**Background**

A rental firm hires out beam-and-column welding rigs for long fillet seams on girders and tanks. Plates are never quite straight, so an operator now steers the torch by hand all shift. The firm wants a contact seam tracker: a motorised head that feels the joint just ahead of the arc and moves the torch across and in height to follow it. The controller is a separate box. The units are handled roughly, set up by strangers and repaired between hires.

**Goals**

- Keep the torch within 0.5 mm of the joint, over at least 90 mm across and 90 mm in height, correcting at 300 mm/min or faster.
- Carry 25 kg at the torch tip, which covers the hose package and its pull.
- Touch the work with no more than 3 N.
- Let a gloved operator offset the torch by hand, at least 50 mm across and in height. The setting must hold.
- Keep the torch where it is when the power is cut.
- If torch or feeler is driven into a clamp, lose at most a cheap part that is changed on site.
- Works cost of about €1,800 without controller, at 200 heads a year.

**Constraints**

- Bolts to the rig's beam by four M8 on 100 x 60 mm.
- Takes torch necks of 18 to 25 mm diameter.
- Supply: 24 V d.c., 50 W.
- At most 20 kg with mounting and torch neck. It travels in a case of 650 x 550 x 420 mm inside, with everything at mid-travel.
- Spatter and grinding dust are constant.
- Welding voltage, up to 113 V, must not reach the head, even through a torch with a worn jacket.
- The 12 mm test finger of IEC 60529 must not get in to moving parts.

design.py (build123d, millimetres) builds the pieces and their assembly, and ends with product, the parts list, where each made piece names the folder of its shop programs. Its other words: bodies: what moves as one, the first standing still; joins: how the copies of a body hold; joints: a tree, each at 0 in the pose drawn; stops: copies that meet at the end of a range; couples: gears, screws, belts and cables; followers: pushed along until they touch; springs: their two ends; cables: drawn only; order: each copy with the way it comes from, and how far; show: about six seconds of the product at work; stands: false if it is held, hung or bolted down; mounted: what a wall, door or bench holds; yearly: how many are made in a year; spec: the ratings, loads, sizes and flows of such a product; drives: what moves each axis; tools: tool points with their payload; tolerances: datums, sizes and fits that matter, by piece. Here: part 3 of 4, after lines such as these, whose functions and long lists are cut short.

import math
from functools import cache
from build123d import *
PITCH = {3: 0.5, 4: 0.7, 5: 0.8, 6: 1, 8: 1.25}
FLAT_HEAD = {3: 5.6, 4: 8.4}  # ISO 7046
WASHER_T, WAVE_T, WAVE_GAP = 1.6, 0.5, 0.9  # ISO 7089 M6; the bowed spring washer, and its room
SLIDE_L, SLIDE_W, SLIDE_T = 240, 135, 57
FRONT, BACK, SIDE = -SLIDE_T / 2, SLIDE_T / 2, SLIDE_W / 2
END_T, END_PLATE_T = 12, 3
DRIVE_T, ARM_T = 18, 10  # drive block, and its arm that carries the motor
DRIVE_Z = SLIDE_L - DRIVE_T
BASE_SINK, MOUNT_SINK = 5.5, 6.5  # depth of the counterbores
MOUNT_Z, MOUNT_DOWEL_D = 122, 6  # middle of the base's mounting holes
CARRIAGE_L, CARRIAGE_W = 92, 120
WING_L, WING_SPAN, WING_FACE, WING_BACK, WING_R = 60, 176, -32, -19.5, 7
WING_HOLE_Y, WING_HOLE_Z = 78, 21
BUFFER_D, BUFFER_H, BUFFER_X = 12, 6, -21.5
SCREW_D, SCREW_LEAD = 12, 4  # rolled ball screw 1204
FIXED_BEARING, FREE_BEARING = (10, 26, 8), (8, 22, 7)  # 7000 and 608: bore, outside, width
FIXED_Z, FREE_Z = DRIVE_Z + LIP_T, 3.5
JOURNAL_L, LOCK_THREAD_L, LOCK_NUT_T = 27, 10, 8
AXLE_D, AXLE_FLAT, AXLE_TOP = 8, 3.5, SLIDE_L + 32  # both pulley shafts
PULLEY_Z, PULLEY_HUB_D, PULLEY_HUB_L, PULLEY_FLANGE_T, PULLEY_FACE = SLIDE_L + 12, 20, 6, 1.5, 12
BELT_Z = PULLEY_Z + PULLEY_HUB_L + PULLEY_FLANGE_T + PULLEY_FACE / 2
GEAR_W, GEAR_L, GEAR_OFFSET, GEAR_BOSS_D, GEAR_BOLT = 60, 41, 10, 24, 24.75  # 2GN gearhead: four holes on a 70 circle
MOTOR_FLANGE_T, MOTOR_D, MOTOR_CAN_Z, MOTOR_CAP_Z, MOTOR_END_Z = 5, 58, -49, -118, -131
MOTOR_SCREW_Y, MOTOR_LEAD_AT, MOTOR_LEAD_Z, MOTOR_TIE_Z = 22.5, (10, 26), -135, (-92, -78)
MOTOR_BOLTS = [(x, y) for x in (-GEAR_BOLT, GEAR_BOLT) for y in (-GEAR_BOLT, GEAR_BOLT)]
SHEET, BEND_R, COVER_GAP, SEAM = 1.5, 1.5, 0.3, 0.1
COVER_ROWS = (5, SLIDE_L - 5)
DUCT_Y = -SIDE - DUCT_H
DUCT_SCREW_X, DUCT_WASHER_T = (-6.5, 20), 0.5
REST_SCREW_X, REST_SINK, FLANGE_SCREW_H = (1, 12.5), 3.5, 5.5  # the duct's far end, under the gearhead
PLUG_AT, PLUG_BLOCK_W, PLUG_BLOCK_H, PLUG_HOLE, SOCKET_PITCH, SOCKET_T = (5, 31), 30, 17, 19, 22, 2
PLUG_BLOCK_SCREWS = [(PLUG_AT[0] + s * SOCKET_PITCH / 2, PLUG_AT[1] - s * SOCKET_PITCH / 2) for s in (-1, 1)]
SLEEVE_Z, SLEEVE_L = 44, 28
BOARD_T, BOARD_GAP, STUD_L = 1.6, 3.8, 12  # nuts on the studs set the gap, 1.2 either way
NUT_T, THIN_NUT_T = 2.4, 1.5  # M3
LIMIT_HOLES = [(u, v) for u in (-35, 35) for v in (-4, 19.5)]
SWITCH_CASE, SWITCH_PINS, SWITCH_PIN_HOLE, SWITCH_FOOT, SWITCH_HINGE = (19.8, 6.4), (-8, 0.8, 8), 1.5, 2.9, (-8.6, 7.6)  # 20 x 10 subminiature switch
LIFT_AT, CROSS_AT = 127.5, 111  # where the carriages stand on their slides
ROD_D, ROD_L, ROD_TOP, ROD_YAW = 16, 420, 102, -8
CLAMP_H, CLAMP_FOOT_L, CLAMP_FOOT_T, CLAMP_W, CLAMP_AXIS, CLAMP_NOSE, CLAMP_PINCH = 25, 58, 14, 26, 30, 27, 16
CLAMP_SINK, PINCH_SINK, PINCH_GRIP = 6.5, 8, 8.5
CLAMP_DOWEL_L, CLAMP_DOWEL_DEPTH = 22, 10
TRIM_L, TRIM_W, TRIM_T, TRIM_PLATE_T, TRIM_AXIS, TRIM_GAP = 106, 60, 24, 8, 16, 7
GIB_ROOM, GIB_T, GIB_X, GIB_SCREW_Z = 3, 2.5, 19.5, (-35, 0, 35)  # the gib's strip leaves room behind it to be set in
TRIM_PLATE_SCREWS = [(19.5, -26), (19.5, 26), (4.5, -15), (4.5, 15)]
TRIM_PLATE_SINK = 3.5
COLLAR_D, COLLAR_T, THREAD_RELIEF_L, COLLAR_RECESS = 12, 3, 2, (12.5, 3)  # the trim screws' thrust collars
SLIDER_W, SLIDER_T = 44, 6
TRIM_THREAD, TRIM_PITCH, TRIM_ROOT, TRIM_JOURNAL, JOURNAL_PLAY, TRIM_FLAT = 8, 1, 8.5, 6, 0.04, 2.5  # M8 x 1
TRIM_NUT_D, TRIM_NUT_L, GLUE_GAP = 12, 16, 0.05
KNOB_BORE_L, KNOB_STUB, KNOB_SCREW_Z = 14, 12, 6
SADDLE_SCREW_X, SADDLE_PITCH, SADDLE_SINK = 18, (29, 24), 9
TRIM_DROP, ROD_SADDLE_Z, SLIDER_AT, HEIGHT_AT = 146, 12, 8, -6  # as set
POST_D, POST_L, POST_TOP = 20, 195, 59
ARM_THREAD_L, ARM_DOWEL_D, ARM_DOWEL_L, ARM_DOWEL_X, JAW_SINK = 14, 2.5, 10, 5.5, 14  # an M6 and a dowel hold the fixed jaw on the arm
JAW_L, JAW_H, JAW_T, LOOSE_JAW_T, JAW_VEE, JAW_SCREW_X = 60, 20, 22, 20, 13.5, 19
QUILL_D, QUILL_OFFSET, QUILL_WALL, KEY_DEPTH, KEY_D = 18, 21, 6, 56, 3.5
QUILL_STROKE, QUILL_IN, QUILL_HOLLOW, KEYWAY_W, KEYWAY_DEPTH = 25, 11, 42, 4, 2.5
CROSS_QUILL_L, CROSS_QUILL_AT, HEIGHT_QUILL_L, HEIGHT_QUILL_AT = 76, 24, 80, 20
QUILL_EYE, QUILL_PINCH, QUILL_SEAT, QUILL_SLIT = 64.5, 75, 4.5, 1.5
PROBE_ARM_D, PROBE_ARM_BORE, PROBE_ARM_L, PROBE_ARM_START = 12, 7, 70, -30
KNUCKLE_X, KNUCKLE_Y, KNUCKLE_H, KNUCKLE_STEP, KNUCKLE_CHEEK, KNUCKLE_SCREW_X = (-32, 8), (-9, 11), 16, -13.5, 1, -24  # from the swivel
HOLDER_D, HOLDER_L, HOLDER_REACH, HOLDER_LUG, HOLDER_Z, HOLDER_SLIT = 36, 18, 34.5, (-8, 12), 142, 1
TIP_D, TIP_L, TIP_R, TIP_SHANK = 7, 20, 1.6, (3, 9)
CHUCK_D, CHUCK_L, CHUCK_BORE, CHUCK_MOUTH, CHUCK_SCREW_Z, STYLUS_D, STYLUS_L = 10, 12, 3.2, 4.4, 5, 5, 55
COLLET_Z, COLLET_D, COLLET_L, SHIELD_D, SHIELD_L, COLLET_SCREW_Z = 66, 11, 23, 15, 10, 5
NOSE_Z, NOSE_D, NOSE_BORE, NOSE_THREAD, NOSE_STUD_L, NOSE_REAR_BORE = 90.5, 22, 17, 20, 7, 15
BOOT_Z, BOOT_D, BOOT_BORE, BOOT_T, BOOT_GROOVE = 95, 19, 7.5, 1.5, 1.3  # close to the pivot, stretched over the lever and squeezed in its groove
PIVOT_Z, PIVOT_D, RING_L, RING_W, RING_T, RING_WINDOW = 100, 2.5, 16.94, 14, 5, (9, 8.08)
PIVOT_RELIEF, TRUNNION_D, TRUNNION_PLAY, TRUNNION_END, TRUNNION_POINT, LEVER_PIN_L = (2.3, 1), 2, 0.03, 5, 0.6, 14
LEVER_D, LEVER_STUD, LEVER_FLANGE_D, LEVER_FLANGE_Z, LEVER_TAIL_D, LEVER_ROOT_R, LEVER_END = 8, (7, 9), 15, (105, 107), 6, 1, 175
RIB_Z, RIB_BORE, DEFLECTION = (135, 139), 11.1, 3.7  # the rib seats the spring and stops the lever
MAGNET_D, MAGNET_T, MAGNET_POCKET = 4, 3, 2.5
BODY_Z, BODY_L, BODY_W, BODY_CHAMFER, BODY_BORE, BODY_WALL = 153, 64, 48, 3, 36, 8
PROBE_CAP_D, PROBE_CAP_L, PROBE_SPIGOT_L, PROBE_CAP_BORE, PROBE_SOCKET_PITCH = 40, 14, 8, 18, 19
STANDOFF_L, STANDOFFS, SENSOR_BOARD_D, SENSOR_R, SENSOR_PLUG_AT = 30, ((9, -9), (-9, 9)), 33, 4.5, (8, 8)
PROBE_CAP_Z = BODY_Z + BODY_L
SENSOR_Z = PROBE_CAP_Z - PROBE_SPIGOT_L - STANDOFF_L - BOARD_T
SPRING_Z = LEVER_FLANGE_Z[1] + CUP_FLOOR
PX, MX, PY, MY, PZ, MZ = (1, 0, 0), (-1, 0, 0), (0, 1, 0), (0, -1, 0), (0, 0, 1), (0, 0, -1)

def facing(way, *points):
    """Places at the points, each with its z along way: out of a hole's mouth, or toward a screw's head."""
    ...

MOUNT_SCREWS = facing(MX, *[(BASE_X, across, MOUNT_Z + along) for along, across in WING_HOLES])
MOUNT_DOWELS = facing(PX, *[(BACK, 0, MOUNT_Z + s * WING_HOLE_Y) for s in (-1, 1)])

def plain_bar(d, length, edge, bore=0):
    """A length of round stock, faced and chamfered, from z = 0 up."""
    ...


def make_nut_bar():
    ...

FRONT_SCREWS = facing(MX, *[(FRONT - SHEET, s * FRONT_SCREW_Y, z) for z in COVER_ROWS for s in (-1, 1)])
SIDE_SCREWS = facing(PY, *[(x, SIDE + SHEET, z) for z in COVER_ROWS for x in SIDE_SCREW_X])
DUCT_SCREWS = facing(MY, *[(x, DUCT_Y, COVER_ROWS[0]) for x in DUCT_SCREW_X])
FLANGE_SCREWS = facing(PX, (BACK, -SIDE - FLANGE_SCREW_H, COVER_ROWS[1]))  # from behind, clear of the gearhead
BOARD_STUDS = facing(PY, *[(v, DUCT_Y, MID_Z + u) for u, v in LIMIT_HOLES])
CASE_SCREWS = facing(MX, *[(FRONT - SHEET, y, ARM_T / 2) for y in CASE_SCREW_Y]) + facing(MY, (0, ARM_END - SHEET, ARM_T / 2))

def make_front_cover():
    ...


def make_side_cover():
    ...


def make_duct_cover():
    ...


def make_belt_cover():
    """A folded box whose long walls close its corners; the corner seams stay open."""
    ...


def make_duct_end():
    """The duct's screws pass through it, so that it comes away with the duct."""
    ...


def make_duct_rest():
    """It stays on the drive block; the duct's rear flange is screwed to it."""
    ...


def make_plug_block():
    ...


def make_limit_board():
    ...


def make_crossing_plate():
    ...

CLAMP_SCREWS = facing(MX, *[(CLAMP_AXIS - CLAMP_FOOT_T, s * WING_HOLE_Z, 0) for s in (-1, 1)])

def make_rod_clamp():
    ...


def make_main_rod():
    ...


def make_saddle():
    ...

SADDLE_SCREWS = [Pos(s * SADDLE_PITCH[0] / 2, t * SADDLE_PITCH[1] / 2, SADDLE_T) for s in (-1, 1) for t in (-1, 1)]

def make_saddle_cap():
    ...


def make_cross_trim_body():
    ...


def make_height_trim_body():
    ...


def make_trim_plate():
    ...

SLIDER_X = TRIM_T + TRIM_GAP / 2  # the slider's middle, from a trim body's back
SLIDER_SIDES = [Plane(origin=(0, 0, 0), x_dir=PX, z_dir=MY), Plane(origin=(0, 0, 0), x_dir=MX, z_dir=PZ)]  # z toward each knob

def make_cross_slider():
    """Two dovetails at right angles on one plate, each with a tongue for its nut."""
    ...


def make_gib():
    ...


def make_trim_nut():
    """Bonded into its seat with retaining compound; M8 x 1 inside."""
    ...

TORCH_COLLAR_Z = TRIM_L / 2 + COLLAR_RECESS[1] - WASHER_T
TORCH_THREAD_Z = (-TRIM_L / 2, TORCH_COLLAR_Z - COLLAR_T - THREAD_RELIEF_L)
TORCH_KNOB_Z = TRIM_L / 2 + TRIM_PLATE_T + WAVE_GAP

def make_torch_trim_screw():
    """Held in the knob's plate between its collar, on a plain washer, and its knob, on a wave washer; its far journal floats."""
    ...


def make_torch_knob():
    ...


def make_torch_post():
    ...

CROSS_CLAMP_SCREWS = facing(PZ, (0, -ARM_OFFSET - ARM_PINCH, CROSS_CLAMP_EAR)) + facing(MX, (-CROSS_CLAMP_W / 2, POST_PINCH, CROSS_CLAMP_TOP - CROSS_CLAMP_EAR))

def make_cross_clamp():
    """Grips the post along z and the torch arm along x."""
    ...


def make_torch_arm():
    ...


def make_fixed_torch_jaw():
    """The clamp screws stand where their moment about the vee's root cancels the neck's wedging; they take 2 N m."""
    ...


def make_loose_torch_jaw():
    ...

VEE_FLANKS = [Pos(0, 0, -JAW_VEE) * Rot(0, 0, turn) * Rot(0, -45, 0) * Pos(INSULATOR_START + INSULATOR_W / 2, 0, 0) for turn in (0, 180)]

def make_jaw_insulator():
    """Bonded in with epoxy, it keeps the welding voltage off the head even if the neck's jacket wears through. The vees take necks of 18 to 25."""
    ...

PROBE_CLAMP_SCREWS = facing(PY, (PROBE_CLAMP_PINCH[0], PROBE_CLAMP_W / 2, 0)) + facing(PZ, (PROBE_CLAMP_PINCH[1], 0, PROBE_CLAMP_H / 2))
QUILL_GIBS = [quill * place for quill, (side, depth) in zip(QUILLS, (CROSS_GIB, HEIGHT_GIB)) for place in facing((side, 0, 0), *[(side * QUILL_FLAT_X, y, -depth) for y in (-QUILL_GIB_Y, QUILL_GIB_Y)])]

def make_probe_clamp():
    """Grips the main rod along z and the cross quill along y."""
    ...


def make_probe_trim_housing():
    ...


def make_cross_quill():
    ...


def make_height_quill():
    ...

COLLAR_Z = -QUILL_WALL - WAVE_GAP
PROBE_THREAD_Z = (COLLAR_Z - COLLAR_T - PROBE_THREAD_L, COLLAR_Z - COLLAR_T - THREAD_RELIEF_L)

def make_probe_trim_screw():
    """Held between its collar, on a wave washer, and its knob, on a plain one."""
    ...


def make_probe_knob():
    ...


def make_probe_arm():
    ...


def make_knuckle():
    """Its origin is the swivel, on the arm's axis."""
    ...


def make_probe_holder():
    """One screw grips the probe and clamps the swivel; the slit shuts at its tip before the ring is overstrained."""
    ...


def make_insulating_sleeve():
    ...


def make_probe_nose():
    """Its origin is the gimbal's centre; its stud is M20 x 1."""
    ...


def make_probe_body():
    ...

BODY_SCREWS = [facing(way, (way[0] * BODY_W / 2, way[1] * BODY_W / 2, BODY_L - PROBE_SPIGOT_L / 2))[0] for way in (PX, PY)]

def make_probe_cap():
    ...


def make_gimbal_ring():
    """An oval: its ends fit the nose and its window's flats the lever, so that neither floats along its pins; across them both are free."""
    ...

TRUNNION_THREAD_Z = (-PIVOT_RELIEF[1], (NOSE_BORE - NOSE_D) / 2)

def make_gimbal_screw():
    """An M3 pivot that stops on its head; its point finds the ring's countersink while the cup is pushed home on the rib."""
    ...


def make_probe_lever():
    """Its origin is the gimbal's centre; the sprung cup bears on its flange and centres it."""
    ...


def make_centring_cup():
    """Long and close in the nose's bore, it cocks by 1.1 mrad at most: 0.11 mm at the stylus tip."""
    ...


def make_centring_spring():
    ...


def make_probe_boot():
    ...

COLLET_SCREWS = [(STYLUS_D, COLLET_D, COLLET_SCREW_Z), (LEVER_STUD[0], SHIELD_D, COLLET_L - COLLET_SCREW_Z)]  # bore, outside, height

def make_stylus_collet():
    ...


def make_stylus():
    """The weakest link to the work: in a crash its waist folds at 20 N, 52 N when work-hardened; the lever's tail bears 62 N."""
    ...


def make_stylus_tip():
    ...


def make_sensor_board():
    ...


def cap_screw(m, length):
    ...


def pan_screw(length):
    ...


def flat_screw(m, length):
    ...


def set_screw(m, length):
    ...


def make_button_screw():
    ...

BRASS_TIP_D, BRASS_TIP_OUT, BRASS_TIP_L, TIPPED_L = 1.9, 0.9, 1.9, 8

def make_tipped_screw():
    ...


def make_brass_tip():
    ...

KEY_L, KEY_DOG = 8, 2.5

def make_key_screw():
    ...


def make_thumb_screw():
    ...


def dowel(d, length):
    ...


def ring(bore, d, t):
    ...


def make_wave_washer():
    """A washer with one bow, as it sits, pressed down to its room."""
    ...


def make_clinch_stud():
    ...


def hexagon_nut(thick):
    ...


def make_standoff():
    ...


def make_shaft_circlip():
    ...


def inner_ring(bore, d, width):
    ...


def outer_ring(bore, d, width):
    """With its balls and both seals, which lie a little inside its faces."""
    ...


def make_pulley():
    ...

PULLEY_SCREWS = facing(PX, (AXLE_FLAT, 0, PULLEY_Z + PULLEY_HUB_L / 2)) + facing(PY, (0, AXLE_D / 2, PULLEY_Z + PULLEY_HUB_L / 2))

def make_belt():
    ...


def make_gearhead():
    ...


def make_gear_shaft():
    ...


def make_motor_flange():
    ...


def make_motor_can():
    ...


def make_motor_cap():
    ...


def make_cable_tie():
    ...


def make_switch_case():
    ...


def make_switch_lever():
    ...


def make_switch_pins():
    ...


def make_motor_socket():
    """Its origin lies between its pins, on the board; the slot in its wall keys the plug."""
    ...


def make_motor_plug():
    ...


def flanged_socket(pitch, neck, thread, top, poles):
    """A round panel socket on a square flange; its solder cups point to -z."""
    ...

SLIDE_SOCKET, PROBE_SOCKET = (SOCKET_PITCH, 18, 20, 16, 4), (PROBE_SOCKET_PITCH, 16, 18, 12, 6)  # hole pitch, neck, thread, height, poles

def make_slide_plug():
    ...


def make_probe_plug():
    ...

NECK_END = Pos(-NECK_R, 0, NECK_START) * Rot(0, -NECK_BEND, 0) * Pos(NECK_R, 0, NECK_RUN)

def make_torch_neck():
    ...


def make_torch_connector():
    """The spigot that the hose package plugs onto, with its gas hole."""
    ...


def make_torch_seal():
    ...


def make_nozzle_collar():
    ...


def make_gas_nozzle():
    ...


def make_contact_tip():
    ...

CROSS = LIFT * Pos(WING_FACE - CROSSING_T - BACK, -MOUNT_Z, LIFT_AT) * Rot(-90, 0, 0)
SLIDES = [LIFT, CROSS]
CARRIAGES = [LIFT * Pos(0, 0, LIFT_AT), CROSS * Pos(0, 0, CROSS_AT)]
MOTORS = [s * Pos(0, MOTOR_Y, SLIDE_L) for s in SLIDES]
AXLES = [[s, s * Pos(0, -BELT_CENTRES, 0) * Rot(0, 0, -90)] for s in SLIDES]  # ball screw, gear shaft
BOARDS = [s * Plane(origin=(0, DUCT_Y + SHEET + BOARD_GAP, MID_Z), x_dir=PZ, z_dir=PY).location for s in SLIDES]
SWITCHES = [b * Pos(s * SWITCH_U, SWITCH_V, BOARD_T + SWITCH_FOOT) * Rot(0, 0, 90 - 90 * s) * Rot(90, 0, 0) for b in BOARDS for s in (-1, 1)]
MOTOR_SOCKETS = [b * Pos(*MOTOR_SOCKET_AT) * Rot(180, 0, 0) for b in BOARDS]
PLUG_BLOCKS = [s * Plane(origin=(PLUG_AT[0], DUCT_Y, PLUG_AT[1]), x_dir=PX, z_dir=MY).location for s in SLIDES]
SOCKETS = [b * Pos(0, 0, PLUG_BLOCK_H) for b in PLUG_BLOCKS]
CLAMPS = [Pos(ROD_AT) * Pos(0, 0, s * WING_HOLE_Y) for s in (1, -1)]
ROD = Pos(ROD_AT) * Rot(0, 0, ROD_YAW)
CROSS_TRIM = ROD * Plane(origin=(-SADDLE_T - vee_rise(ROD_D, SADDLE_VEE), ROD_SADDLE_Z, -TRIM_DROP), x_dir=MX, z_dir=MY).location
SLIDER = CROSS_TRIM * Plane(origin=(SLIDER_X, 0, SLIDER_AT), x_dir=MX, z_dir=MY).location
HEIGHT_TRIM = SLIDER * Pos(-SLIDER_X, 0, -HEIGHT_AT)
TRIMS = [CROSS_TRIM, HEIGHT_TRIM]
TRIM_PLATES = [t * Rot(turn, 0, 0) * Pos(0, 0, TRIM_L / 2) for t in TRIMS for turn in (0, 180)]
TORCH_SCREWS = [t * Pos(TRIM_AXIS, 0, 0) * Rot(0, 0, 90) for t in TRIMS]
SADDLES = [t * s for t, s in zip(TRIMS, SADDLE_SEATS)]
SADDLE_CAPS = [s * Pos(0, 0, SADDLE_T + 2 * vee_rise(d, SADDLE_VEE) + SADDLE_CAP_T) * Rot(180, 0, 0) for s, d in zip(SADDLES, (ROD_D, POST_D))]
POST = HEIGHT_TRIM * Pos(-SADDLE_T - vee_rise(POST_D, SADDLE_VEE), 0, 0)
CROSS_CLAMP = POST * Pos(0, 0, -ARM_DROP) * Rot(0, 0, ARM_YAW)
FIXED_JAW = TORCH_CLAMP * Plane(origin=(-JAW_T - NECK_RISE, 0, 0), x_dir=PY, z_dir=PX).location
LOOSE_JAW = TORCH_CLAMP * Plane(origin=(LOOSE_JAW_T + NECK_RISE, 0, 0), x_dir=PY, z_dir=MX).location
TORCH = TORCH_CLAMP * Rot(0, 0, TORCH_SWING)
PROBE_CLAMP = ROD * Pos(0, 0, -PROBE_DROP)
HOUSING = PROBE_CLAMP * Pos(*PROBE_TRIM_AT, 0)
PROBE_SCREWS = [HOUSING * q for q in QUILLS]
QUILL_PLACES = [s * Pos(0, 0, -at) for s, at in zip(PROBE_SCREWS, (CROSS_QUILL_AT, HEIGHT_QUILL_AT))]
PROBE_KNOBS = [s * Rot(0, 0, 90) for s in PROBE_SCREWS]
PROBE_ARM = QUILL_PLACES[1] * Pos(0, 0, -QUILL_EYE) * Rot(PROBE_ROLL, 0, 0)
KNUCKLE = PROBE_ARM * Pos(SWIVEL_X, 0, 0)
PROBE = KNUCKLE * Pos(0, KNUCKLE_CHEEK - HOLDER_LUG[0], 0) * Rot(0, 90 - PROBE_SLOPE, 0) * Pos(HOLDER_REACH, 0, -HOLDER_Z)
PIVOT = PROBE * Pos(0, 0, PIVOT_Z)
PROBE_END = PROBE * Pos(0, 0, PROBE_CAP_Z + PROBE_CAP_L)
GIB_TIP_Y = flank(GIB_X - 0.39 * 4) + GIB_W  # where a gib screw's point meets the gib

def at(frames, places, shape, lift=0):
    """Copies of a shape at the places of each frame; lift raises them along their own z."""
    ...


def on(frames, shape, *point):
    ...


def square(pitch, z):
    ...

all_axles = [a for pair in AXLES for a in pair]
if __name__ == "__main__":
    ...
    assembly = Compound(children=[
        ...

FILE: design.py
        *on(SLIDES, inner_ring(*FREE_BEARING), 0, 0, FREE_Z),  # Floating bearing inner ring
        *on(SLIDES, outer_ring(*FREE_BEARING), 0, 0, FREE_Z),  # Floating bearing outer ring
        *on(SLIDES, make_shaft_circlip(), 0, 0, FREE_Z),  # Screw circlip

        *on(MOTORS, make_gearhead(), 0, 0, 0),  # Gearhead
        *on(MOTORS, make_motor_flange(), 0, 0, 0),  # Motor flange
        *on(MOTORS, make_motor_can(), 0, 0, 0),  # Motor can
        *on(MOTORS, make_motor_cap(), 0, 0, 0),  # Motor cap
        *on([pair[1] for pair in AXLES], make_gear_shaft(), 0, 0, SLIDE_L),  # Gear shaft
        *on(MOTOR_SOCKETS, make_motor_plug(), 0, 0, 0),  # Motor plug
        *on([m * Pos(0, 0, z) for m, z in zip(MOTORS, MOTOR_TIE_Z)], make_cable_tie(), 0, 0, 0),  # Cable tie
        *at(MOTORS, facing(MZ, *[(x, y, -GEAR_L - MOTOR_FLANGE_T) for x, y in MOTOR_BOLTS]), cap_screw(4, 60)),  # Motor screw
        *at(MOTORS, [Pos(s * GEAR_BOLT, 0, ARM_T) for s in (-1, 1)], make_nut_bar()),  # Nut bar
        *on(all_axles, make_pulley(), 0, 0, PULLEY_Z),  # Pulley
        *at(all_axles, PULLEY_SCREWS, set_screw(4, 6), 6),  # Pulley set screw
        *at(SLIDES, [Pos(0, 0, BELT_Z) * Rot(0, 0, -90)], make_belt()),  # Belt

        *on(SLIDES, make_front_cover(), 0, 0, 0),  # Front cover
        *at(SLIDES, FRONT_SCREWS, flat_screw(3, 8)),  # Front cover screw
        *on(SLIDES, make_belt_cover(), 0, 0, SLIDE_L),  # Belt cover
        *at([s * Pos(0, 0, SLIDE_L) for s in SLIDES], CASE_SCREWS, flat_screw(3, 8)),  # Belt cover screw
        *on(SLIDES, make_side_cover(), 0, 0, 0),  # Side cover
        *at(SLIDES, SIDE_SCREWS, pan_screw(6)),  # Side cover screw
        *on(SLIDES, make_duct_end(), 0, -SIDE, COVER_ROWS[0]),  # Duct end
        *on(SLIDES, make_duct_rest(), 0, -SIDE, COVER_ROWS[1]),  # Duct rest
        *at(SLIDES, facing(MY, *[(x, DUCT_Y + SHEET + REST_SINK, COVER_ROWS[1]) for x in REST_SCREW_X]), cap_screw(3, 16)),  # Duct end screw
        *on(SLIDES, make_duct_cover(), 0, 0, 0),  # Duct cover
        *at(SLIDES, DUCT_SCREWS, ring(3.2, 7, DUCT_WASHER_T)),  # Duct washer
        *at(SLIDES, DUCT_SCREWS, pan_screw(20), DUCT_WASHER_T),  # Duct screw
        *at(SLIDES, FLANGE_SCREWS, pan_screw(6)),  # Duct flange screw
        *on(BOARDS, make_limit_board(), 0, 0, 0),  # Limit board
        *at(SLIDES, BOARD_STUDS, make_clinch_stud()),  # Board stud
        *at(BOARDS, [Pos(u, v, -THIN_NUT_T) for u, v in LIMIT_HOLES], hexagon_nut(THIN_NUT_T)),  # Setting nut
        *at(BOARDS, [Pos(u, v, BOARD_T) for u, v in LIMIT_HOLES], hexagon_nut(NUT_T)),  # Board nut
        *on(MOTOR_SOCKETS, make_motor_socket(), 0, 0, 0),  # Motor socket
        *on(SWITCHES, make_switch_case(), 0, 0, 0),  # Limit switch
        *on(SWITCHES, make_switch_lever(), 0, 0, 0),  # Limit switch lever
        *on(SWITCHES, make_switch_pins(), 0, 0, 0),  # Limit switch pins
        *on(PLUG_BLOCKS, make_plug_block(), 0, 0, 0),  # Plug block
        *at(SLIDES, facing(PY, *[(x, DUCT_Y + SHEET, z) for x, z in PLUG_BLOCK_SCREWS]), pan_screw(6)),  # Plug block screw
        *on(SOCKETS, flanged_socket(*SLIDE_SOCKET), 0, 0, 0),  # Slide socket
        *at(SOCKETS, square(SOCKET_PITCH, SOCKET_T), pan_screw(6)),  # Slide socket screw
        *on(SOCKETS, make_slide_plug(), 0, 0, 0),  # Slide plug
        *on(SOCKETS, ring(7, 10, SLEEVE_L), 0, 0, SLEEVE_Z),  # Plug sleeve

        CARRIAGES[0] * Pos(WING_FACE, 0, 0) * make_crossing_plate(),  # Crossing plate-1
        *at([CROSS], MOUNT_DOWELS, dowel(MOUNT_DOWEL_D, 28), -10),  # Crossing dowel
        *at([CROSS], MOUNT_SCREWS, cap_screw(6, 25), -MOUNT_SINK),  # Crossing screw
        *at(CARRIAGES[1:], facing(MX, *[(WING_BACK, s * WING_HOLE_Y, 0) for s in (-1, 1)]), dowel(MOUNT_DOWEL_D, CLAMP_DOWEL_L)),  # Rod clamp dowel
        *on(CLAMPS, make_rod_clamp(), 0, 0, 0),  # Rod clamp
        *at(CLAMPS, CLAMP_SCREWS, cap_screw(6, 20), -CLAMP_SINK),  # Rod clamp screw
        *at(CLAMPS, facing(MY, (-CLAMP_PINCH, -CLAMP_W / 2, 0)), cap_screw(8, 18), -PINCH_SINK),  # Rod pinch screw
        ROD * Pos(0, 0, ROD_TOP - ROD_L) * make_main_rod(),  # Main rod-1

        CROSS_TRIM * make_cross_trim_body(),  # Cross trim body-1
        HEIGHT_TRIM * make_height_trim_body(),  # Height trim body-1
        *on(TRIM_PLATES, make_trim_plate(), 0, 0, 0),  # Trim plate
        *at(TRIM_PLATES, [Pos(x, y, TRIM_PLATE_T - TRIM_PLATE_SINK) for x, y in TRIM_PLATE_SCREWS], cap_screw(3, 12)),  # Trim plate screw
        SLIDER * make_cross_slider(),  # Cross slider-1
        *on(TRIMS, make_gib(), 0, 0, 0),  # Gib
        *at(TRIMS, facing(PY, *[(GIB_X, GIB_TIP_Y, z) for z in GIB_SCREW_Z]), set_screw(4, 6), 6),  # Gib screw
        *on([SLIDER * s.location * Pos(SLIDER_X - TRIM_AXIS, 0, SLIDER_W / 2) for s in SLIDER_SIDES] + QUILL_PLACES, make_trim_nut(), 0, 0, -TRIM_NUT_L),  # Trim nut
        *on(TORCH_SCREWS, make_torch_trim_screw(), 0, 0, 0),  # Torch trim screw
        *on([s * Pos(0, 0, TORCH_COLLAR_Z) for s in TORCH_SCREWS] + PROBE_SCREWS, ring(6.4, 12, WASHER_T), 0, 0, 0),  # Thrust washer
        *on([s * Pos(0, 0, TORCH_KNOB_Z - WAVE_GAP) for s in TORCH_SCREWS] + [s * Pos(0, 0, COLLAR_Z) for s in PROBE_SCREWS], make_wave_washer(), 0, 0, 0),  # Wave washer
        *on(TORCH_SCREWS, make_torch_knob(), 0, 0, TORCH_KNOB_Z),  # Torch knob
        *at([s * Pos(0, 0, TORCH_KNOB_Z) for s in TORCH_SCREWS] + [k * Pos(0, 0, WASHER_T) for k in PROBE_KNOBS], facing(PX, (TRIM_FLAT, 0, KNOB_SCREW_Z)), set_screw(4, 5), 5),  # Knob set screw
        *on(SADDLES, make_saddle(), 0, 0, 0),  # Saddle
        *at(SADDLES, SADDLE_SCREWS, cap_screw(4, 16), -SADDLE_SINK),  # Saddle screw
        *on(SADDLE_CAPS, make_saddle_cap(), 0, 0, 0),  # Saddle cap
        *at(SADDLE_CAPS, facing(MZ, (-SADDLE_SCREW_X, 0), (SADDLE_SCREW_X, 0)), cap_screw(6, 35)),  # Saddle cap screw
        POST * Pos(0, 0, POST_TOP - POST_L) * make_torch_post(),  # Torch post-1
        CROSS_CLAMP * make_cross_clamp(),  # Cross clamp-1
        *at([CROSS_CLAMP], CROSS_CLAMP_SCREWS[:1], cap_screw(6, 20)),  # Arm pinch screw
        *at([CROSS_CLAMP], CROSS_CLAMP_SCREWS[1:], cap_screw(6, 25)),  # Post pinch screw
        FIXED_JAW * make_torch_arm(),  # Torch arm-1
        FIXED_JAW * Pos(ARM_DOWEL_X, 0, -ARM_DOWEL_L / 2) * dowel(ARM_DOWEL_D, ARM_DOWEL_L),  # Arm dowel-1
        FIXED_JAW * make_fixed_torch_jaw(),  # Fixed torch jaw-1
        FIXED_JAW * Pos(0, 0, JAW_T - JAW_SINK) * make_button_screw(),  # Arm screw-1
        *at([FIXED_JAW * Pos(0, 0, JAW_T), LOOSE_JAW * Pos(0, 0, LOOSE_JAW_T)], VEE_FLANKS, make_jaw_insulator()),  # Jaw insulator
        LOOSE_JAW * make_loose_torch_jaw(),  # Loose torch jaw-1
        *at([LOOSE_JAW], facing(MZ, (-JAW_SCREW_X, 0), (JAW_SCREW_X, 0)), cap_screw(6, 45)),  # Torch clamp screw
        TORCH * make_torch_neck(),  # Torch neck-1
        TORCH * NECK_END * make_torch_connector(),  # Torch connector-1
        TORCH * NECK_END * make_torch_seal(),  # Torch seal-1
        TORCH * make_nozzle_collar(),  # Nozzle collar-1
        TORCH * make_gas_nozzle(),  # Gas nozzle-1
        TORCH * make_contact_tip(),  # Contact tip-1

        PROBE_CLAMP * make_probe_clamp(),  # Probe clamp-1
        *at([PROBE_CLAMP], PROBE_CLAMP_SCREWS[:1], cap_screw(6, 20)),  # Probe clamp screw
        *at([PROBE_CLAMP], PROBE_CLAMP_SCREWS[1:], cap_screw(6, 25)),  # Quill clamp screw
        HOUSING * make_probe_trim_housing(),  # Probe trim housing-1
        QUILL_PLACES[0] * make_cross_quill(),  # Cross quill-1
        QUILL_PLACES[1] * make_height_quill(),  # Height quill-1
        *at(PROBE_SCREWS, facing(PY, (0, QUILL_D / 2 - KEYWAY_DEPTH + 0.1, -KEY_DEPTH)), make_key_screw(), KEY_L),  # Key screw
        *at([HOUSING], QUILL_GIBS, make_tipped_screw()),  # Quill gib screw
        *at([HOUSING], QUILL_GIBS, make_brass_tip()),  # Quill gib tip
        *on(PROBE_KNOBS, make_probe_trim_screw(), 0, 0, 0),  # Probe trim screw
        *on(PROBE_KNOBS, make_probe_knob(), 0, 0, WASHER_T),  # Probe knob
        *at(QUILL_PLACES[1:], facing(MY, (0, -QUILL_SEAT, -QUILL_PINCH)), cap_screw(4, 12)),  # Quill pinch screw
        PROBE_ARM * facing(PX, (PROBE_ARM_START, 0, 0))[0] * make_probe_arm(),  # Probe arm-1
        KNUCKLE * make_knuckle(),  # Knuckle-1
        *at([KNUCKLE], facing(PY, (KNUCKLE_SCREW_X, PROBE_ARM_D / 2, 0)), set_screw(4, 5), 5),  # Knuckle set screw
        *at([KNUCKLE], facing(MY, (0, KNUCKLE_Y[0], 0)), cap_screw(6, 30)),  # Swivel screw
        PROBE * Pos(0, 0, HOLDER_Z) * make_probe_holder(),  # Probe holder-1
        PROBE * Pos(0, 0, HOLDER_Z + HOLDER_L / 2) * make_insulating_sleeve(),  # Insulating sleeve-1

        PIVOT * make_probe_nose(),  # Probe nose-1
        PROBE * Pos(0, 0, BODY_Z) * make_probe_body(),  # Probe body-1
        PROBE * Pos(0, 0, PROBE_CAP_Z) * make_probe_cap(),  # Probe cap-1
        *at([PROBE * Pos(0, 0, BODY_Z)], BODY_SCREWS, flat_screw(3, 12)),  # Probe cap screw
        PIVOT * make_gimbal_ring(),  # Gimbal ring-1
        *at([PIVOT], [facing(way, (0, way[1] * NOSE_D / 2, 0))[0] for way in (MY, PY)], make_gimbal_screw()),  # Gimbal screw
        *at([PIVOT], facing(PX, (0, 0, 0)), dowel(PIVOT_D, LEVER_PIN_L), -LEVER_PIN_L / 2),  # Lever pin
        PIVOT * make_probe_lever(),  # Probe lever-1
        PROBE * Pos(0, 0, LEVER_END - MAGNET_POCKET) * plain_bar(MAGNET_D, MAGNET_T, 0.15),  # Magnet-1
        PROBE * Pos(0, 0, LEVER_FLANGE_Z[1]) * make_centring_cup(),  # Centring cup-1
        PROBE * Pos(0, 0, SPRING_Z) * make_centring_spring(),  # Centring spring-1
        PROBE * Pos(0, 0, BOOT_Z + (BOOT_GROOVE - BOOT_T) / 2) * make_probe_boot(),  # Probe boot-1
        PROBE * Pos(0, 0, COLLET_Z) * make_stylus_collet(),  # Stylus collet-1
        *at([PROBE], facing(PY, *[(0, bore / 2 - 0.02, COLLET_Z + z) for bore, _, z in COLLET_SCREWS]), set_screw(3, 3), 3),  # Stylus set screw
        PROBE * Pos(0, 0, TIP_L) * make_stylus(),  # Stylus-1
        PROBE * make_stylus_tip(),  # Stylus tip-1
        *at([PROBE], facing(MX, (-TIP_SHANK[0] / 2, 0, TIP_L + CHUCK_SCREW_Z)), make_thumb_screw(), 4),  # Thumb screw
        PROBE * Pos(0, 0, SENSOR_Z) * make_sensor_board(),  # Sensor board-1
        *at([PROBE], facing(MZ, *[(x, y, PROBE_CAP_Z - PROBE_SPIGOT_L) for x, y in STANDOFFS]), make_standoff()),  # Standoff
        *at([PROBE], facing(MZ, *[(x, y, SENSOR_Z) for x, y in STANDOFFS]), pan_screw(6)),  # Sensor board screw
        PROBE_END * flanged_socket(*PROBE_SOCKET),  # Probe socket-1
        *at([PROBE_END], square(PROBE_SOCKET_PITCH, SOCKET_T), pan_screw(6)),  # Probe socket screw
        PROBE_END * make_probe_plug(),  # Probe plug-1
    ])


# ---------------------------------------------------------------- product
def spot(frame, *point):
    return [round(v, 3) for v in (frame * Pos(*point)).position]


def way(frame, direction):
    return [round(v, 5) for v in (frame * Pos(*direction)).position - frame.position]


def named(name, *numbers):
    return [f"{name}-{n}" for n in numbers]


def share(k, name, count=1):
    """The copies that belong to the k-th of several like units, each with count of them."""
    return named(name, *range(k * count + 1, (k + 1) * count + 1))


def each(k, counts):
    return [copy for name, count in counts.items() for copy in share(k, name, count)]


def thread(male, d, pitch, start, end):
    return {"male": male, "d": d, "pitch": pitch, "from": list(start), "to": list(end)}


def along_z(male, d, pitch, z0, z1):
    return thread(male, d, pitch, (0, 0, z0), (0, 0, z1))


def bought(name, material, finish, grams, **more):
    return {"bought": name, "material": material, "finish": finish, "grams": grams, **more}


def countersunk(m, length):
    return bought(f"ISO 7046 M{m}x{length} countersunk screw", "steel", "zinc steel", round(0.006 * m * m * length, 1), threads=[along_z(True, m, PITCH[m], (m - FLAT_HEAD[m]) / 2, -length)])


ALUMINIUM, SHEET_ALUMINIUM, STEEL, STAINLESS = "aluminium 6061-T6", "aluminium 5052-H32", "mild steel S235", "stainless steel 303"

MADE = {
    (ALUMINIUM, "aluminium"): [
        "Base", "End block", "Drive block", "End plate", "Carriage", "Bush spacer", "Duct end", "Duct rest", "Plug block", "Crossing plate", "Rod clamp",
        "Saddle", "Saddle cap", "Cross trim body", "Height trim body", "Trim plate", "Cross slider", "Torch knob", "Cross clamp", "Fixed torch jaw", "Loose torch jaw",
        "Probe clamp", "Probe trim housing", "Probe knob", "Knuckle", "Probe holder", "Probe body", "Probe cap"],
    (SHEET_ALUMINIUM, "#0a6fc0 paint"): ["Front cover", "Side cover", "Duct cover", "Belt cover"],
    (STEEL, "#7d8282 paint"): ["Beam bracket", "Gusset"],
    (STEEL, "zinc steel"): ["Bearing cap", "Nut bar"],
    ("hardened shaft steel", "ground steel"): ["Guide shaft"],
    (STAINLESS, "stainless steel"): [
        "Main rod", "Torch post", "Torch arm", "Torch trim screw", "Probe trim screw", "Cross quill", "Height quill", "Probe arm",
        "Probe nose", "Gimbal screw", "Probe lever", "Stylus collet", "Stylus"],
    ("stainless steel 420", "stainless steel"): ["Stylus tip"],
    ("brass C360", "brass"): ["Gib", "Gimbal ring", "Centring cup"],
    ("phosphor bronze", "bronze"): ["Trim nut"],
    ("phenolic laminate", "#3a2a20 plastic"): ["Insulating sleeve", "Jaw insulator"],
    ("silicone", "black rubber"): ["Probe boot"],
    ("stainless steel 304", "stainless steel"): ["Centring spring"],
    ("FR4", "green"): ["Limit board", "Sensor board"],
}
PIECES = {name: {"folder": name.lower().replace(" ", "_"), "material": material, "finish": finish} for (material, finish), names in MADE.items() for name in names}
for name, threads in {
    "Trim nut": along_z(False, TRIM_THREAD, TRIM_PITCH, 0, TRIM_NUT_L),
    "Torch trim screw": along_z(True, TRIM_THREAD, TRIM_PITCH, *TORCH_THREAD_Z),
    "Probe trim screw": along_z(True, TRIM_THREAD, TRIM_PITCH, *PROBE_THREAD_Z),
    "Probe nose": along_z(True, NOSE_THREAD, 1, BODY_Z + 2 - PIVOT_Z, BODY_Z + NOSE_STUD_L - PIVOT_Z),
    "Gimbal screw": along_z(True, 3, PITCH[3], *TRUNNION_THREAD_Z),
    "Probe body": along_z(False, NOSE_THREAD, 1, 0, BODY_WALL),
}.items():
    PIECES[name]["threads"] = [threads]

CAP_SCREWS = {
    "Bracket screw": "M8x16", "Base screw": "M5x16", "Nut screw": "M4x18", "Bearing cap screw": "M4x16", "Motor screw": "M4x60", "Duct end screw": "M3x16",
    "Crossing screw": "M6x25", "Rod clamp screw": "M6x20", "Rod pinch screw": "M8x18", "Trim plate screw": "M3x12", "Saddle screw": "M4x16", "Saddle cap screw": "M6x35",
    "Arm pinch screw": "M6x20", "Post pinch screw": "M6x25", "Torch clamp screw": "M6x45", "Probe clamp screw": "M6x20", "Quill clamp screw": "M6x25",
    "Quill pinch screw": "M4x12", "Swivel screw": "M6x30"}
# Medium thread lock goes on all set screws, on the bearing caps', the ball nuts', the torch arm's and the gimbal's screws, and on the probe nose's thread.
SET_SCREWS = {"Shaft set screw": "M5x12", "Pulley set screw": "M4x6", "Gib screw": "M4x6", "Knob set screw": "M4x5", "Knuckle set screw": "M4x5", "Stylus set screw": "M3x3"}
PAN_SCREWS = {"Side cover screw": 6, "Duct screw": 20, "Duct flange screw": 6, "Plug block screw": 6, "Slide socket screw": 6, "Sensor board screw": 6, "Probe socket screw": 6}
GEARMOTOR = "DC gear motor 24 V 15 W 3200 rpm with 60 mm spur gearhead 36:1, 1.2 N m"
BALL_SCREW = "ball screw and nut 12 x 4, thread 214 long, 8.8 kN"
FIXED_UNIT = "angular contact ball bearing 7000, 10 x 26 x 8, sealed"
SWITCH = "subminiature microswitch with lever, roller, 20 x 10, 5 A, PCB"
SLIDE_PLUG = "round cable plug 20 mm, 4 contacts, 10 A, with cable clamp and sleeve"
TIPPED_SCREW = "set screw with brass tip M4 x 8, socket 2"
TORCH_NECK = "MIG torch swan neck 350 A, insulated, with gas nozzle and contact tip"
PIECES |= {name: {"bought": f"ISO4762 {size}", "finish": "black steel"} for name, size in CAP_SCREWS.items()}
PIECES |= {name: {"bought": f"ISO4026 {size}", "finish": "black steel"} for name, size in SET_SCREWS.items()}
PIECES |= {name: {"bought": f"ISO7045 M3x{length}", "finish": "brass" if name.startswith(("Duct", "Side cover")) else "zinc steel"} for name, length in PAN_SCREWS.items()}
PIECES |= {
    "End plate screw": countersunk(4, 12),
    "Front cover screw": countersunk(3, 8),
    "Belt cover screw": countersunk(3, 8),
    "Probe cap screw": countersunk(3, 12),
    "Key screw": bought("ISO 4028 M5x8 dog point set screw, with locking patch", "steel", "black steel", 0.9, threads=[along_z(True, 5, PITCH[5], 0, KEY_DOG - KEY_L)]),
    "Thumb screw": bought("knurled thumb screw M3x4", "stainless steel", "stainless steel", 2.6, threads=[along_z(True, 3, PITCH[3], 0, -4)]),
    "Base dowel": {"bought": "ISO2338 5x20"},
    "Crossing dowel": {"bought": "ISO2338 6x28"},
    "Rod clamp dowel": {"bought": "ISO2338 6x22"},
    "Arm dowel": {"bought": "ISO2338 2.5x10"},
    "Lever pin": {"bought": "ISO2338 2.5x14"},
    "Arm screw": {"bought": "ISO7380 M6x20", "finish": "black steel"},
    "Quill gib screw": bought(TIPPED_SCREW, "steel", "black steel", 0.46, threads=[along_z(True, 4, PITCH[4], BRASS_TIP_OUT, TIPPED_L)]),
    "Quill gib tip": bought(TIPPED_SCREW, "brass", "brass", 0.046),
    "Duct washer": {"bought": "ISO7089 M3", "finish": "brass"},
    "Thrust washer": {"bought": "ISO7089 M6"},
    "Wave washer": bought("bowed spring washer 6.4 x 12 x 0.5, 1.6 high when free", "spring steel", "blackened spring steel", 0.3),
    "Board stud": {"bought": "STUD M3x12", "finish": "#0a6fc0 paint"},
    "Setting nut": {"bought": "ISO4035 M3"},
    "Board nut": {"bought": "ISO4032 M3"},
    "Magnet": {"bought": "MAGNET 4x3"},
    "Buffer": {"bought": "FOOT 12x6"},
    "Standoff": bought("hexagon standoff M3 x 30, male and female", "brass", "brass", 6, threads=[along_z(True, 3, PITCH[3], 0, -6), along_z(False, 3, PITCH[3], STANDOFF_L, STANDOFF_L - 7)]),
    "Ball bush": bought("linear ball bush LM16UU, 16 x 28 x 37, sealed", "bearing steel", "ground steel", 69),
    "Bush circlip": bought("bore circlip DIN 472 28 x 1.2, groove 29.4 x 1.3", "spring steel", "blackened spring steel", 1.8, flexible=True),
    "Screw circlip": bought("shaft circlip DIN 471 8 x 0.8, groove 7.6 x 0.9", "spring steel", "blackened spring steel", 0.24, flexible=True),
    "Ball screw": bought(BALL_SCREW, "bearing steel", "bright steel", 205, threads=[along_z(True, FIXED_BEARING[0], 1, FIXED_Z + JOURNAL_L - LOCK_THREAD_L - 2, FIXED_Z + JOURNAL_L)]),
    "Ball nut": bought(BALL_SCREW, "bearing steel", "grey steel", 137),
    "Lock nut": bought("bearing lock nut M10 x 1", "steel", "black steel", 8, threads=[along_z(False, FIXED_BEARING[0], 1, 0, LOCK_NUT_T)]),
    "Fixed bearing inner ring": bought(FIXED_UNIT, "bearing steel", "ground steel", 6),
    "Fixed bearing outer ring": bought(FIXED_UNIT, "bearing steel", "ground steel", 13),
    "Floating bearing inner ring": {"bought": "BEARING 608"},
    "Floating bearing outer ring": {"bought": "BEARING 608"},
    "Pulley": bought("timing pulley T5, 18 teeth, 10 mm belt, bore 8", "aluminium 6061", "aluminium", 26, threads=[
        thread(False, 4, PITCH[4], *[(x * d / 2, y * d / 2, PULLEY_HUB_L / 2) for d in (AXLE_D, PULLEY_HUB_D)]) for x, y, _ in (PX, PY)]),
    "Belt": bought("timing belt T5, 10 wide, endless, 315 long, 63 teeth", "rubber", "black rubber", 7.6),  # neoprene on glass cords: it bends, but is never stretched over a flange
    "Gearhead": bought(GEARMOTOR, "aluminium", "#3b3e3f paint", 300),
    "Gear shaft": bought(GEARMOTOR, "steel", "bright steel", 20),
    "Motor flange": bought(GEARMOTOR, "aluminium", "#9da1a0 paint", 60),
    "Motor can": bought(GEARMOTOR, "steel", "#2f3233 paint", 500),
    "Motor cap": bought(GEARMOTOR, "aluminium", "#9da1a0 paint", 65),
    "Cable tie": bought("cable tie 250 x 3.6", "PA6", "black plastic", 1, flexible=True),
    "Motor socket": bought("JST XH header B2B-XH-A, 2 pins, top entry, 3 A", "PA66", "white plastic", 0.25),
    "Motor plug": bought("JST XH plug XHP-2 with crimp contacts, 3 A", "PA66", "white plastic", 0.2),
    "Limit switch": bought(SWITCH, "pbt", "black plastic", 1.3),
    "Limit switch lever": bought(SWITCH, "stainless steel 301", "stainless steel", 0.25),
    "Limit switch pins": bought(SWITCH, "brass", "silver-plated", 0.07),
    "Slide socket": bought("round flange socket 20 mm, 4 contacts, 10 A", "zinc", "nickel", 18, threads=[along_z(True, SLIDE_SOCKET[2], 1, SLIDE_SOCKET[3] - 7, SLIDE_SOCKET[3])]),
    "Slide plug": bought(SLIDE_PLUG, "zinc", "nickel", 38, threads=[along_z(False, SLIDE_SOCKET[2], 1, SLIDE_SOCKET[3] - 7, SLIDE_SOCKET[3])]),
    "Plug sleeve": bought(SLIDE_PLUG, "rubber", "black rubber", 1.3),
    "Probe socket": bought("round flange socket 18 mm, 6 contacts, 5 A", "zinc", "nickel", 13, threads=[along_z(True, PROBE_SOCKET[2], 1, PROBE_SOCKET[3] - 7, PROBE_SOCKET[3])]),
    "Probe plug": bought("round cable plug 18 mm, 6 contacts, 5 A, with cable clamp", "zinc", "#4a4d4c paint", 32, threads=[along_z(False, PROBE_SOCKET[2], 1, PROBE_SOCKET[3] - 7, PROBE_SOCKET[3])]),
    "Torch neck": bought(TORCH_NECK, "copper", "black plastic", 170),
    "Torch connector": bought(TORCH_NECK, "brass", "brass", 55),
    "Torch seal": bought(TORCH_NECK, "rubber", "black rubber", 0.3),
    "Nozzle collar": bought(TORCH_NECK, "brass", "brass", 25),
    "Gas nozzle": bought(TORCH_NECK, "copper", "#3c3530 paint", 80),
    "Contact tip": bought(TORCH_NECK, "copper", "copper", 30),
}

# What each motor slide has, by what it moves with:
SLIDE_NAMES, SLIDE_STANDS, SLIDE_AT = ("lift", "cross"), ("frame", "lift carriage"), (LIFT_AT, CROSS_AT)
MOTOR_PIECES = {"Gearhead": 1, "Motor flange": 1, "Motor can": 1, "Motor cap": 1}
STILL = MOTOR_PIECES | {
    "Base": 1, "End block": 1, "Drive block": 1, "Base screw": 4, "Base dowel": 4, "End plate": 1, "End plate screw": 4, "Guide shaft": 2, "Shaft set screw": 4, "Buffer": 2,
    "Fixed bearing outer ring": 2, "Bearing cap": 1, "Bearing cap screw": 4, "Floating bearing outer ring": 1, "Cable tie": 1, "Motor screw": 4, "Nut bar": 2, "Belt": 1,
    "Front cover": 1, "Front cover screw": 4, "Belt cover": 1, "Belt cover screw": 4, "Side cover": 1, "Side cover screw": 4, "Duct end": 1, "Duct rest": 1, "Duct end screw": 2,
    "Duct cover": 1, "Duct screw": 2, "Duct washer": 2, "Duct flange screw": 1, "Limit board": 1, "Board stud": 4, "Setting nut": 4, "Board nut": 4, "Limit switch": 2, "Limit switch pins": 2,
    "Motor socket": 1, "Motor plug": 1, "Plug block": 1, "Plug block screw": 2, "Slide socket": 1, "Slide socket screw": 4, "Slide plug": 1, "Plug sleeve": 1}
RUNNING = {"Carriage": 1, "Ball bush": 4, "Bush spacer": 2, "Bush circlip": 4, "Ball nut": 1, "Nut screw": 4}
TURNING = {"Ball screw": 1, "Fixed bearing inner ring": 2, "Lock nut": 1, "Floating bearing inner ring": 1, "Screw circlip": 1}
PULLEY = {"Pulley": 1, "Pulley set screw": 2}
# And each torch trim and each of the four knobs:
TRIM = {"Trim plate": 2, "Trim plate screw": 8, "Gib": 1, "Gib screw": 3, "Saddle": 1, "Saddle screw": 4, "Saddle cap": 1, "Saddle cap screw": 2, "Thrust washer": 1, "Wave washer": 1}
TORCH_PIECES = ["Torch neck-1", "Torch connector-1", "Torch seal-1", "Nozzle collar-1", "Gas nozzle-1", "Contact tip-1"]
TRIM_NAMES = ("torch cross", "torch height", "probe cross", "probe height")
TRIM_SCREWS = named("Torch trim screw", 1, 2) + named("Probe trim screw", 1, 2)
KNOBS = named("Torch knob", 1, 2) + named("Probe knob", 1, 2)

BODIES = {
    "frame": ["Beam bracket-1", *share(0, "Gusset", 2), *share(0, "Bracket screw", 4), *each(0, STILL)],
    "lift carriage": [*each(0, RUNNING), *each(0, {"Crossing plate": 1, "Crossing dowel": 2, "Crossing screw": 4}), *each(1, STILL)],
    "cross carriage": [*each(1, RUNNING), *each(0, {"Rod clamp": 2, "Rod clamp dowel": 2, "Rod clamp screw": 4, "Rod pinch screw": 2, "Main rod": 1, "Cross trim body": 1, "Probe clamp": 1, "Probe clamp screw": 1, "Quill clamp screw": 1, "Cross quill": 1}), *each(0, TRIM), "Trim nut-3"],
    "torch slider": ["Cross slider-1", *named("Trim nut", 1, 2)],
    "torch": [*each(1, TRIM), *TORCH_PIECES, *each(0, {"Height trim body": 1, "Torch post": 1, "Cross clamp": 1, "Arm pinch screw": 1, "Post pinch screw": 1, "Torch arm": 1, "Arm dowel": 1, "Arm screw": 1,
        "Fixed torch jaw": 1, "Loose torch jaw": 1, "Jaw insulator": 4, "Torch clamp screw": 2})],
    "probe trim": ["Probe trim housing-1", *each(0, {"Key screw": 2, "Quill gib screw": 4, "Quill gib tip": 4}), *named("Thrust washer", 3, 4), *named("Wave washer", 3, 4)],
    "probe": ["Trim nut-4", *each(0, {
        "Height quill": 1, "Quill pinch screw": 1, "Probe arm": 1, "Knuckle": 1, "Knuckle set screw": 1, "Swivel screw": 1, "Probe holder": 1, "Insulating sleeve": 1,
        "Probe nose": 1, "Probe body": 1, "Probe cap": 1, "Probe cap screw": 2, "Gimbal screw": 2, "Centring spring": 1, "Probe boot": 1,
        "Sensor board": 1, "Standoff": 2, "Sensor board screw": 2, "Probe socket": 1, "Probe socket screw": 4, "Probe plug": 1})],
    "gimbal": ["Gimbal ring-1"],
    "stylus": each(0, {"Probe lever": 1, "Lever pin": 1, "Magnet": 1, "Stylus collet": 1, "Stylus set screw": 2, "Stylus": 1, "Stylus tip": 1, "Thumb screw": 1}),
    "centring cup": ["Centring cup-1"],
}
JOINS = [
    *[[gusset, "Beam bracket-1", "weld"] for gusset in share(0, "Gusset", 2)],
    *[[pin, "Carriage-1", "press"] for pin in share(0, "Crossing dowel", 2)],
    *[[pin, "Carriage-2", "press"] for pin in share(0, "Rod clamp dowel", 2)],
    *[[clamp, "Main rod-1", "clamp"] for clamp in (*share(0, "Rod clamp", 2), "Probe clamp-1")],
    *[[nut, seat, "glue"] for nut, seat in zip(share(0, "Trim nut", 4), ("Cross slider-1", "Cross slider-1", "Cross quill-1", "Height quill-1"))],
    ["Cross clamp-1", "Torch post-1", "clamp"], ["Cross clamp-1", "Torch arm-1", "clamp"], ["Arm dowel-1", "Torch arm-1", "press"],
    *[[strip, jaw, "glue"] for k, jaw in enumerate(("Fixed torch jaw-1", "Loose torch jaw-1")) for strip in share(k, "Jaw insulator", 2)],
    ["Probe clamp-1", "Cross quill-1", "clamp"], ["Height quill-1", "Probe arm-1", "clamp"],
    ["Probe holder-1", "Insulating sleeve-1", "clamp"], ["Insulating sleeve-1", "Probe nose-1", "clamp"],
    ["Lever pin-1", "Probe lever-1", "press"], ["Magnet-1", "Probe lever-1", "glue"],
]
JOINTS, STOPS, COUPLES, FOLLOWERS, DRIVES = [], [], [], [], []


def joint(name, kind, on, moves, frame, axis=PZ, **more):
    JOINTS.append({"name": name, "type": kind, "on": on, "moves": moves, "at": spot(frame, 0, 0, 0), "axis": way(frame, axis), **more})


# Each end of the limit board is set by its nuts until its switch clicks 10.1 mm beyond the duct's edges, which takes out the switch's own +-0.8.
# It then trips 50.2 mm from mid-stroke, and the cam's crest presses it 0.4 further, half its overtravel. The buffers stand at 53.
# 15 W at 3200 rpm through 36:1, a 1:1 belt and a 4 mm lead: 5.9 mm/s, and 2000 N for each ampere over the 0.15 A at which the motor idles.
# The motor could give 1500 N, more than rod and bushes bear, so the controller limits its current: 0.4 A raising, 0.25 A lowering and across.
# In a crash the rod then sees 150 MPa (it yields at 240), a bush 1050 N (static rating 1180), and the gearhead 0.4 N m (rated 1.2).
# There is no brake: the full 357 N puts 0.2 N m on the gearhead, 4 mN m on the rotor, whose friction (the idle current's worth) is 9 mN m.
# A lift gearmotor is accepted if it holds 0.35 N m unpowered. The lift is run down onto its buffer before belt or motor is loosened.
IDLE_AMPS, NEWTONS_PER_AMP, SLIDE_AMPS = 0.15, 2000, (0.4, 0.25)
for k, (name, stand) in enumerate(zip(SLIDE_NAMES, SLIDE_STANDS)):
    ends = [END_T + BUFFER_H + CARRIAGE_L / 2 - SLIDE_AT[k], DRIVE_Z - BUFFER_H - CARRIAGE_L / 2 - SLIDE_AT[k]]
    carriage, board, pulleys = f"Carriage-{k + 1}", f"Limit board-{k + 1}", share(k, "Pulley", 2)
    BODIES[f"{name} screw"] = each(k, TURNING) + each(2 * k, PULLEY)
    BODIES[f"{name} motor"] = share(k, "Gear shaft") + each(2 * k + 1, PULLEY)
    joint(name, "slide", stand, f"{name} carriage", CARRIAGES[k], range=ends)
    joint(f"{name} screw", "hinge", stand, f"{name} screw", AXLES[k][0] * Pos(0, 0, FIXED_Z))
    joint(f"{name} motor", "hinge", stand, f"{name} motor", AXLES[k][1] * Pos(0, 0, SLIDE_L))
    STOPS += [{"joint": name, "at": end, "between": [carriage, buffer]} for end, buffer in zip(ends, share(k, "Buffer", 2))]
    COUPLES += [
        {"follows": f"{name} screw", "drive": name, "ratio": -360 / SCREW_LEAD, "between": [f"Ball screw-{k + 1}", f"Ball nut-{k + 1}"], "unit": True},
        {"follows": f"{name} motor", "drive": f"{name} screw", "between": pulleys[::-1], "belt": f"Belt-{k + 1}"}]
    thrust = round((SLIDE_AMPS[k] - IDLE_AMPS) * NEWTONS_PER_AMP)
    DRIVES.append({"joint": name, "by": [f"Gearhead-{k + 1}", f"Gear shaft-{k + 1}"], "rated": thrust, "peak": thrust, "speed": 5.9, "brake": False})
    for n, end in enumerate(("lower", "upper"), 2 * k):
        lever = f"{name} {end} limit"
        BODIES[lever] = share(n, "Limit switch lever")
        joint(lever, "hinge", stand, lever, SWITCHES[n] * Pos(*SWITCH_HINGE), MZ, range=[0, 10.5])
        FOLLOWERS.append({"joint": lever, "between": [*BODIES[lever], carriage], "toward": -1})
        JOINS.append([f"Limit switch pins-{n + 1}", board, "solder"])
    JOINS += [[pin, f"{block}-{k + 1}", "press"] for pin, block in zip(share(k, "Base dowel", 4), ["End block"] * 2 + ["Drive block"] * 2)]
    JOINS += [[buffer, f"{block}-{k + 1}", "glue"] for buffer, block in zip(share(k, "Buffer", 2), ("End block", "Drive block"))]
    JOINS += [[stud, f"Duct cover-{k + 1}", "press"] for stud in share(k, "Board stud", 4)]
    JOINS += [[f"Cable tie-{k + 1}", f"Motor can-{k + 1}", "tie"], [f"Motor socket-{k + 1}", board, "solder"]]

# The four trims: a knob's turn moves its slide 1 mm. Where the nut stands still, the screw carries its frame along.
SLIDER_ENDS = ((SLIDER_W - TRIM_L) / 2, TORCH_COLLAR_Z - COLLAR_T - SLIDER_W / 2)
for k, (name, stand, moved, frame, sense, ends, stops) in enumerate(zip(
        TRIM_NAMES,
        ("cross carriage", "torch slider", "cross carriage", "probe trim"),
        ("torch slider", "torch", "probe trim", "probe"),
        TORCH_SCREWS + PROBE_SCREWS,
        (-1, 1, 1, -1),
        ([end - SLIDER_AT for end in SLIDER_ENDS], [HEIGHT_AT - end for end in SLIDER_ENDS[::-1]],
         [QUILL_IN - CROSS_QUILL_AT, QUILL_IN + QUILL_STROKE - CROSS_QUILL_AT], [HEIGHT_QUILL_AT - QUILL_IN - QUILL_STROKE, HEIGHT_QUILL_AT - QUILL_IN]),
        ([["Cross slider-1", "Trim plate-2"], ["Trim nut-1", "Torch trim screw-1"]], [["Trim nut-2", "Torch trim screw-2"], ["Cross slider-1", "Trim plate-4"]],
         [["Key screw-1", "Cross quill-1"]] * 2, [["Key screw-2", "Height quill-1"]] * 2))):
    knob_name = f"{name} knob"
    BODIES[knob_name] = [TRIM_SCREWS[k], KNOBS[k], f"Knob set screw-{k + 1}"]
    joint(name, "slide", stand, moved, frame, range=[round(end, 2) for end in ends])
    joint(knob_name, "hinge", moved if sense > 0 else stand, knob_name, frame, range=sorted(round(sense * 360 * end / TRIM_PITCH) for end in ends), holds_by=[f"Wave washer-{k + 1}", TRIM_SCREWS[k]])
    COUPLES.append({"follows": name, "drive": knob_name, "ratio": sense * TRIM_PITCH / 360, "between": [f"Trim nut-{k + 1}", TRIM_SCREWS[k]]})
    STOPS += [{"joint": name, "at": round(end, 2), "between": pair} for end, pair in zip(ends, stops)]

# The seam tilts the stylus in its gimbal; the lever's flange lifts the sprung cup, which brings it back.
for name, stand, moved, axis in (("stylus pitch", "probe", "gimbal", PY), ("stylus side", "gimbal", "stylus", PX)):
    joint(name, "hinge", stand, moved, PIVOT, axis, range=[-DEFLECTION, DEFLECTION], holds_by="load")
    STOPS += [{"joint": name, "at": s * DEFLECTION, "between": ["Probe lever-1", "Probe nose-1"]} for s in (-1, 1)]
joint("centring cup", "slide", "probe", "centring cup", PIVOT, range=[0, 0.5])
FOLLOWERS.append({"joint": "centring cup", "between": ["Centring cup-1", "Probe lever-1"], "toward": -1})


# ---------------------------------------------------------------- order of assembly
def put(copies, frame, direction, travel=40):
    return {"put": [copies] if isinstance(copies, str) else copies, "from": way(frame, direction), "travel": travel}


def first(*copies):
    return {"put": list(copies)}


def front_cover_steps(k):
    return [put(share(k, "Front cover"), SLIDES[k], MX), put(share(k, "Front cover screw", 4), SLIDES[k], MX, 15)]


def slide_steps(k):
    """A motor slide, built on the bench; the cross slide's front cover waits until its base is screwed on."""
    name, frame = SLIDE_NAMES[k], SLIDES[k]

    def fit(piece, count, direction, travel=40, which=slice(None)):
        return put(share(k, piece, count)[which], frame, direction, travel)

    lower, upper = slice(0, 2), slice(2, 4)
    return [
        {"group": f"{name} carriage unit", "steps": [
            first(*share(k, "Carriage")), fit("Bush circlip", 4, PZ, 10, upper), fit("Ball bush", 4, MZ, 95, upper), fit("Bush spacer", 2, MZ, 60), fit("Ball bush", 4, MZ, 50, lower), fit("Bush circlip", 4, MZ, 10, lower),
            put(each(k, {"Ball screw": 1, "Ball nut": 1}), frame, MZ, 220), fit("Nut screw", 4, MZ)]},
        {"group": f"{name} end", "steps": [first(*share(k, "End block")), fit("Buffer", 2, PZ, 10, slice(0, 1))]},
        {"group": f"{name} limit board", "steps": [
            first(*share(k, "Limit board")), fit("Motor socket", 1, MY, 10), *[put(each(n, {"Limit switch": 1, "Limit switch lever": 1, "Limit switch pins": 1}), frame, PY, 10) for n in (2 * k, 2 * k + 1)]]},
        {"group": f"{name} duct", "steps": [
            first(*share(k, "Duct cover")), fit("Board stud", 4, MY, 15), fit("Plug block", 1, MY, 10), fit("Plug block screw", 2, PY, 25), fit("Slide socket", 1, MY, 20), fit("Slide socket screw", 4, MY, 25),
            fit("Setting nut", 4, PY, 15), put(f"@{name} limit board", frame, PY, 20), fit("Board nut", 4, PY, 15)]},
        # The pulleys are laid into the slack belt, and all three go onto the shafts together.
        {"group": f"{name} belt drive", "steps": [
            first(*share(k, "Belt")), fit("Pulley", 2, PZ, 25), *[fit("Pulley set screw", 4, side, 15, slice(n, n + 1)) for n, side in enumerate((PX, PY, MY, PX))]]},
        {"group": f"{name} slide", "steps": [
            first(*share(k, "Base")), fit("Drive block", 1, MX), fit("Base dowel", 4, PX, 25, upper), fit("Base screw", 4, PX, 25, upper), fit("Buffer", 2, MZ, 10, slice(1, 2)),
            put(f"@{name} carriage unit", frame, MZ, 280),
            *[put(each(n, {"Fixed bearing inner ring": 1, "Fixed bearing outer ring": 1}), frame, PZ, 55) for n in (2 * k, 2 * k + 1)],
            fit("Lock nut", 1, PZ), fit("Bearing cap", 1, PZ), fit("Bearing cap screw", 4, PZ, 20),
            put(f"@{name} end", frame, MZ, 25), fit("Base dowel", 4, PX, 25, lower), fit("Base screw", 4, PX, 25, lower),
            fit("Guide shaft", 2, MZ, 250), fit("Shaft set screw", 4, MX, 25),
            put(each(k, {"Floating bearing inner ring": 1, "Floating bearing outer ring": 1}), frame, MZ, 15), fit("Screw circlip", 1, MZ, 10),
            fit("End plate", 1, MZ, 10), fit("End plate screw", 4, MZ, 15),
            # For service the duct's three screws are all in the open: tipped 3 degrees, it slides out from under the gearmotor, which stays on.
            fit("Duct rest", 1, MY, 10), fit("Duct end screw", 2, MY, 25), fit("Duct end", 1, MY, 10), put(f"@{name} duct", frame, MY),
            fit("Duct washer", 2, MY, 10), fit("Duct screw", 2, MY, 25), fit("Duct flange screw", 1, PX, 10),
            {"put": each(k, MOTOR_PIECES | {"Gear shaft": 1}), "path": [way(frame, (0, 0, -36)), way(frame, (0, -70, 0))]},
            fit("Nut bar", 2, PZ, 10), fit("Motor screw", 4, MZ, 65), fit("Motor plug", 1, MY, 10), {"put": share(k, "Cable tie"), "in_place": "tied"},
            # The set screws are tightened, and the motor is drawn out until 3 N deflects the belt by 2 mm. Slid right in, it lets a new belt pass a flange.
            put(f"@{name} belt drive", frame, PZ, 25),
            fit("Belt cover", 1, PZ, 45), fit("Belt cover screw", 4, MX, 15, slice(0, 3)), fit("Belt cover screw", 4, MY, 15, slice(3, 4)),
            fit("Side cover", 1, PY, 10), fit("Side cover screw", 4, PY, 10), *(front_cover_steps(k) if k == 0 else [])]},
    ]
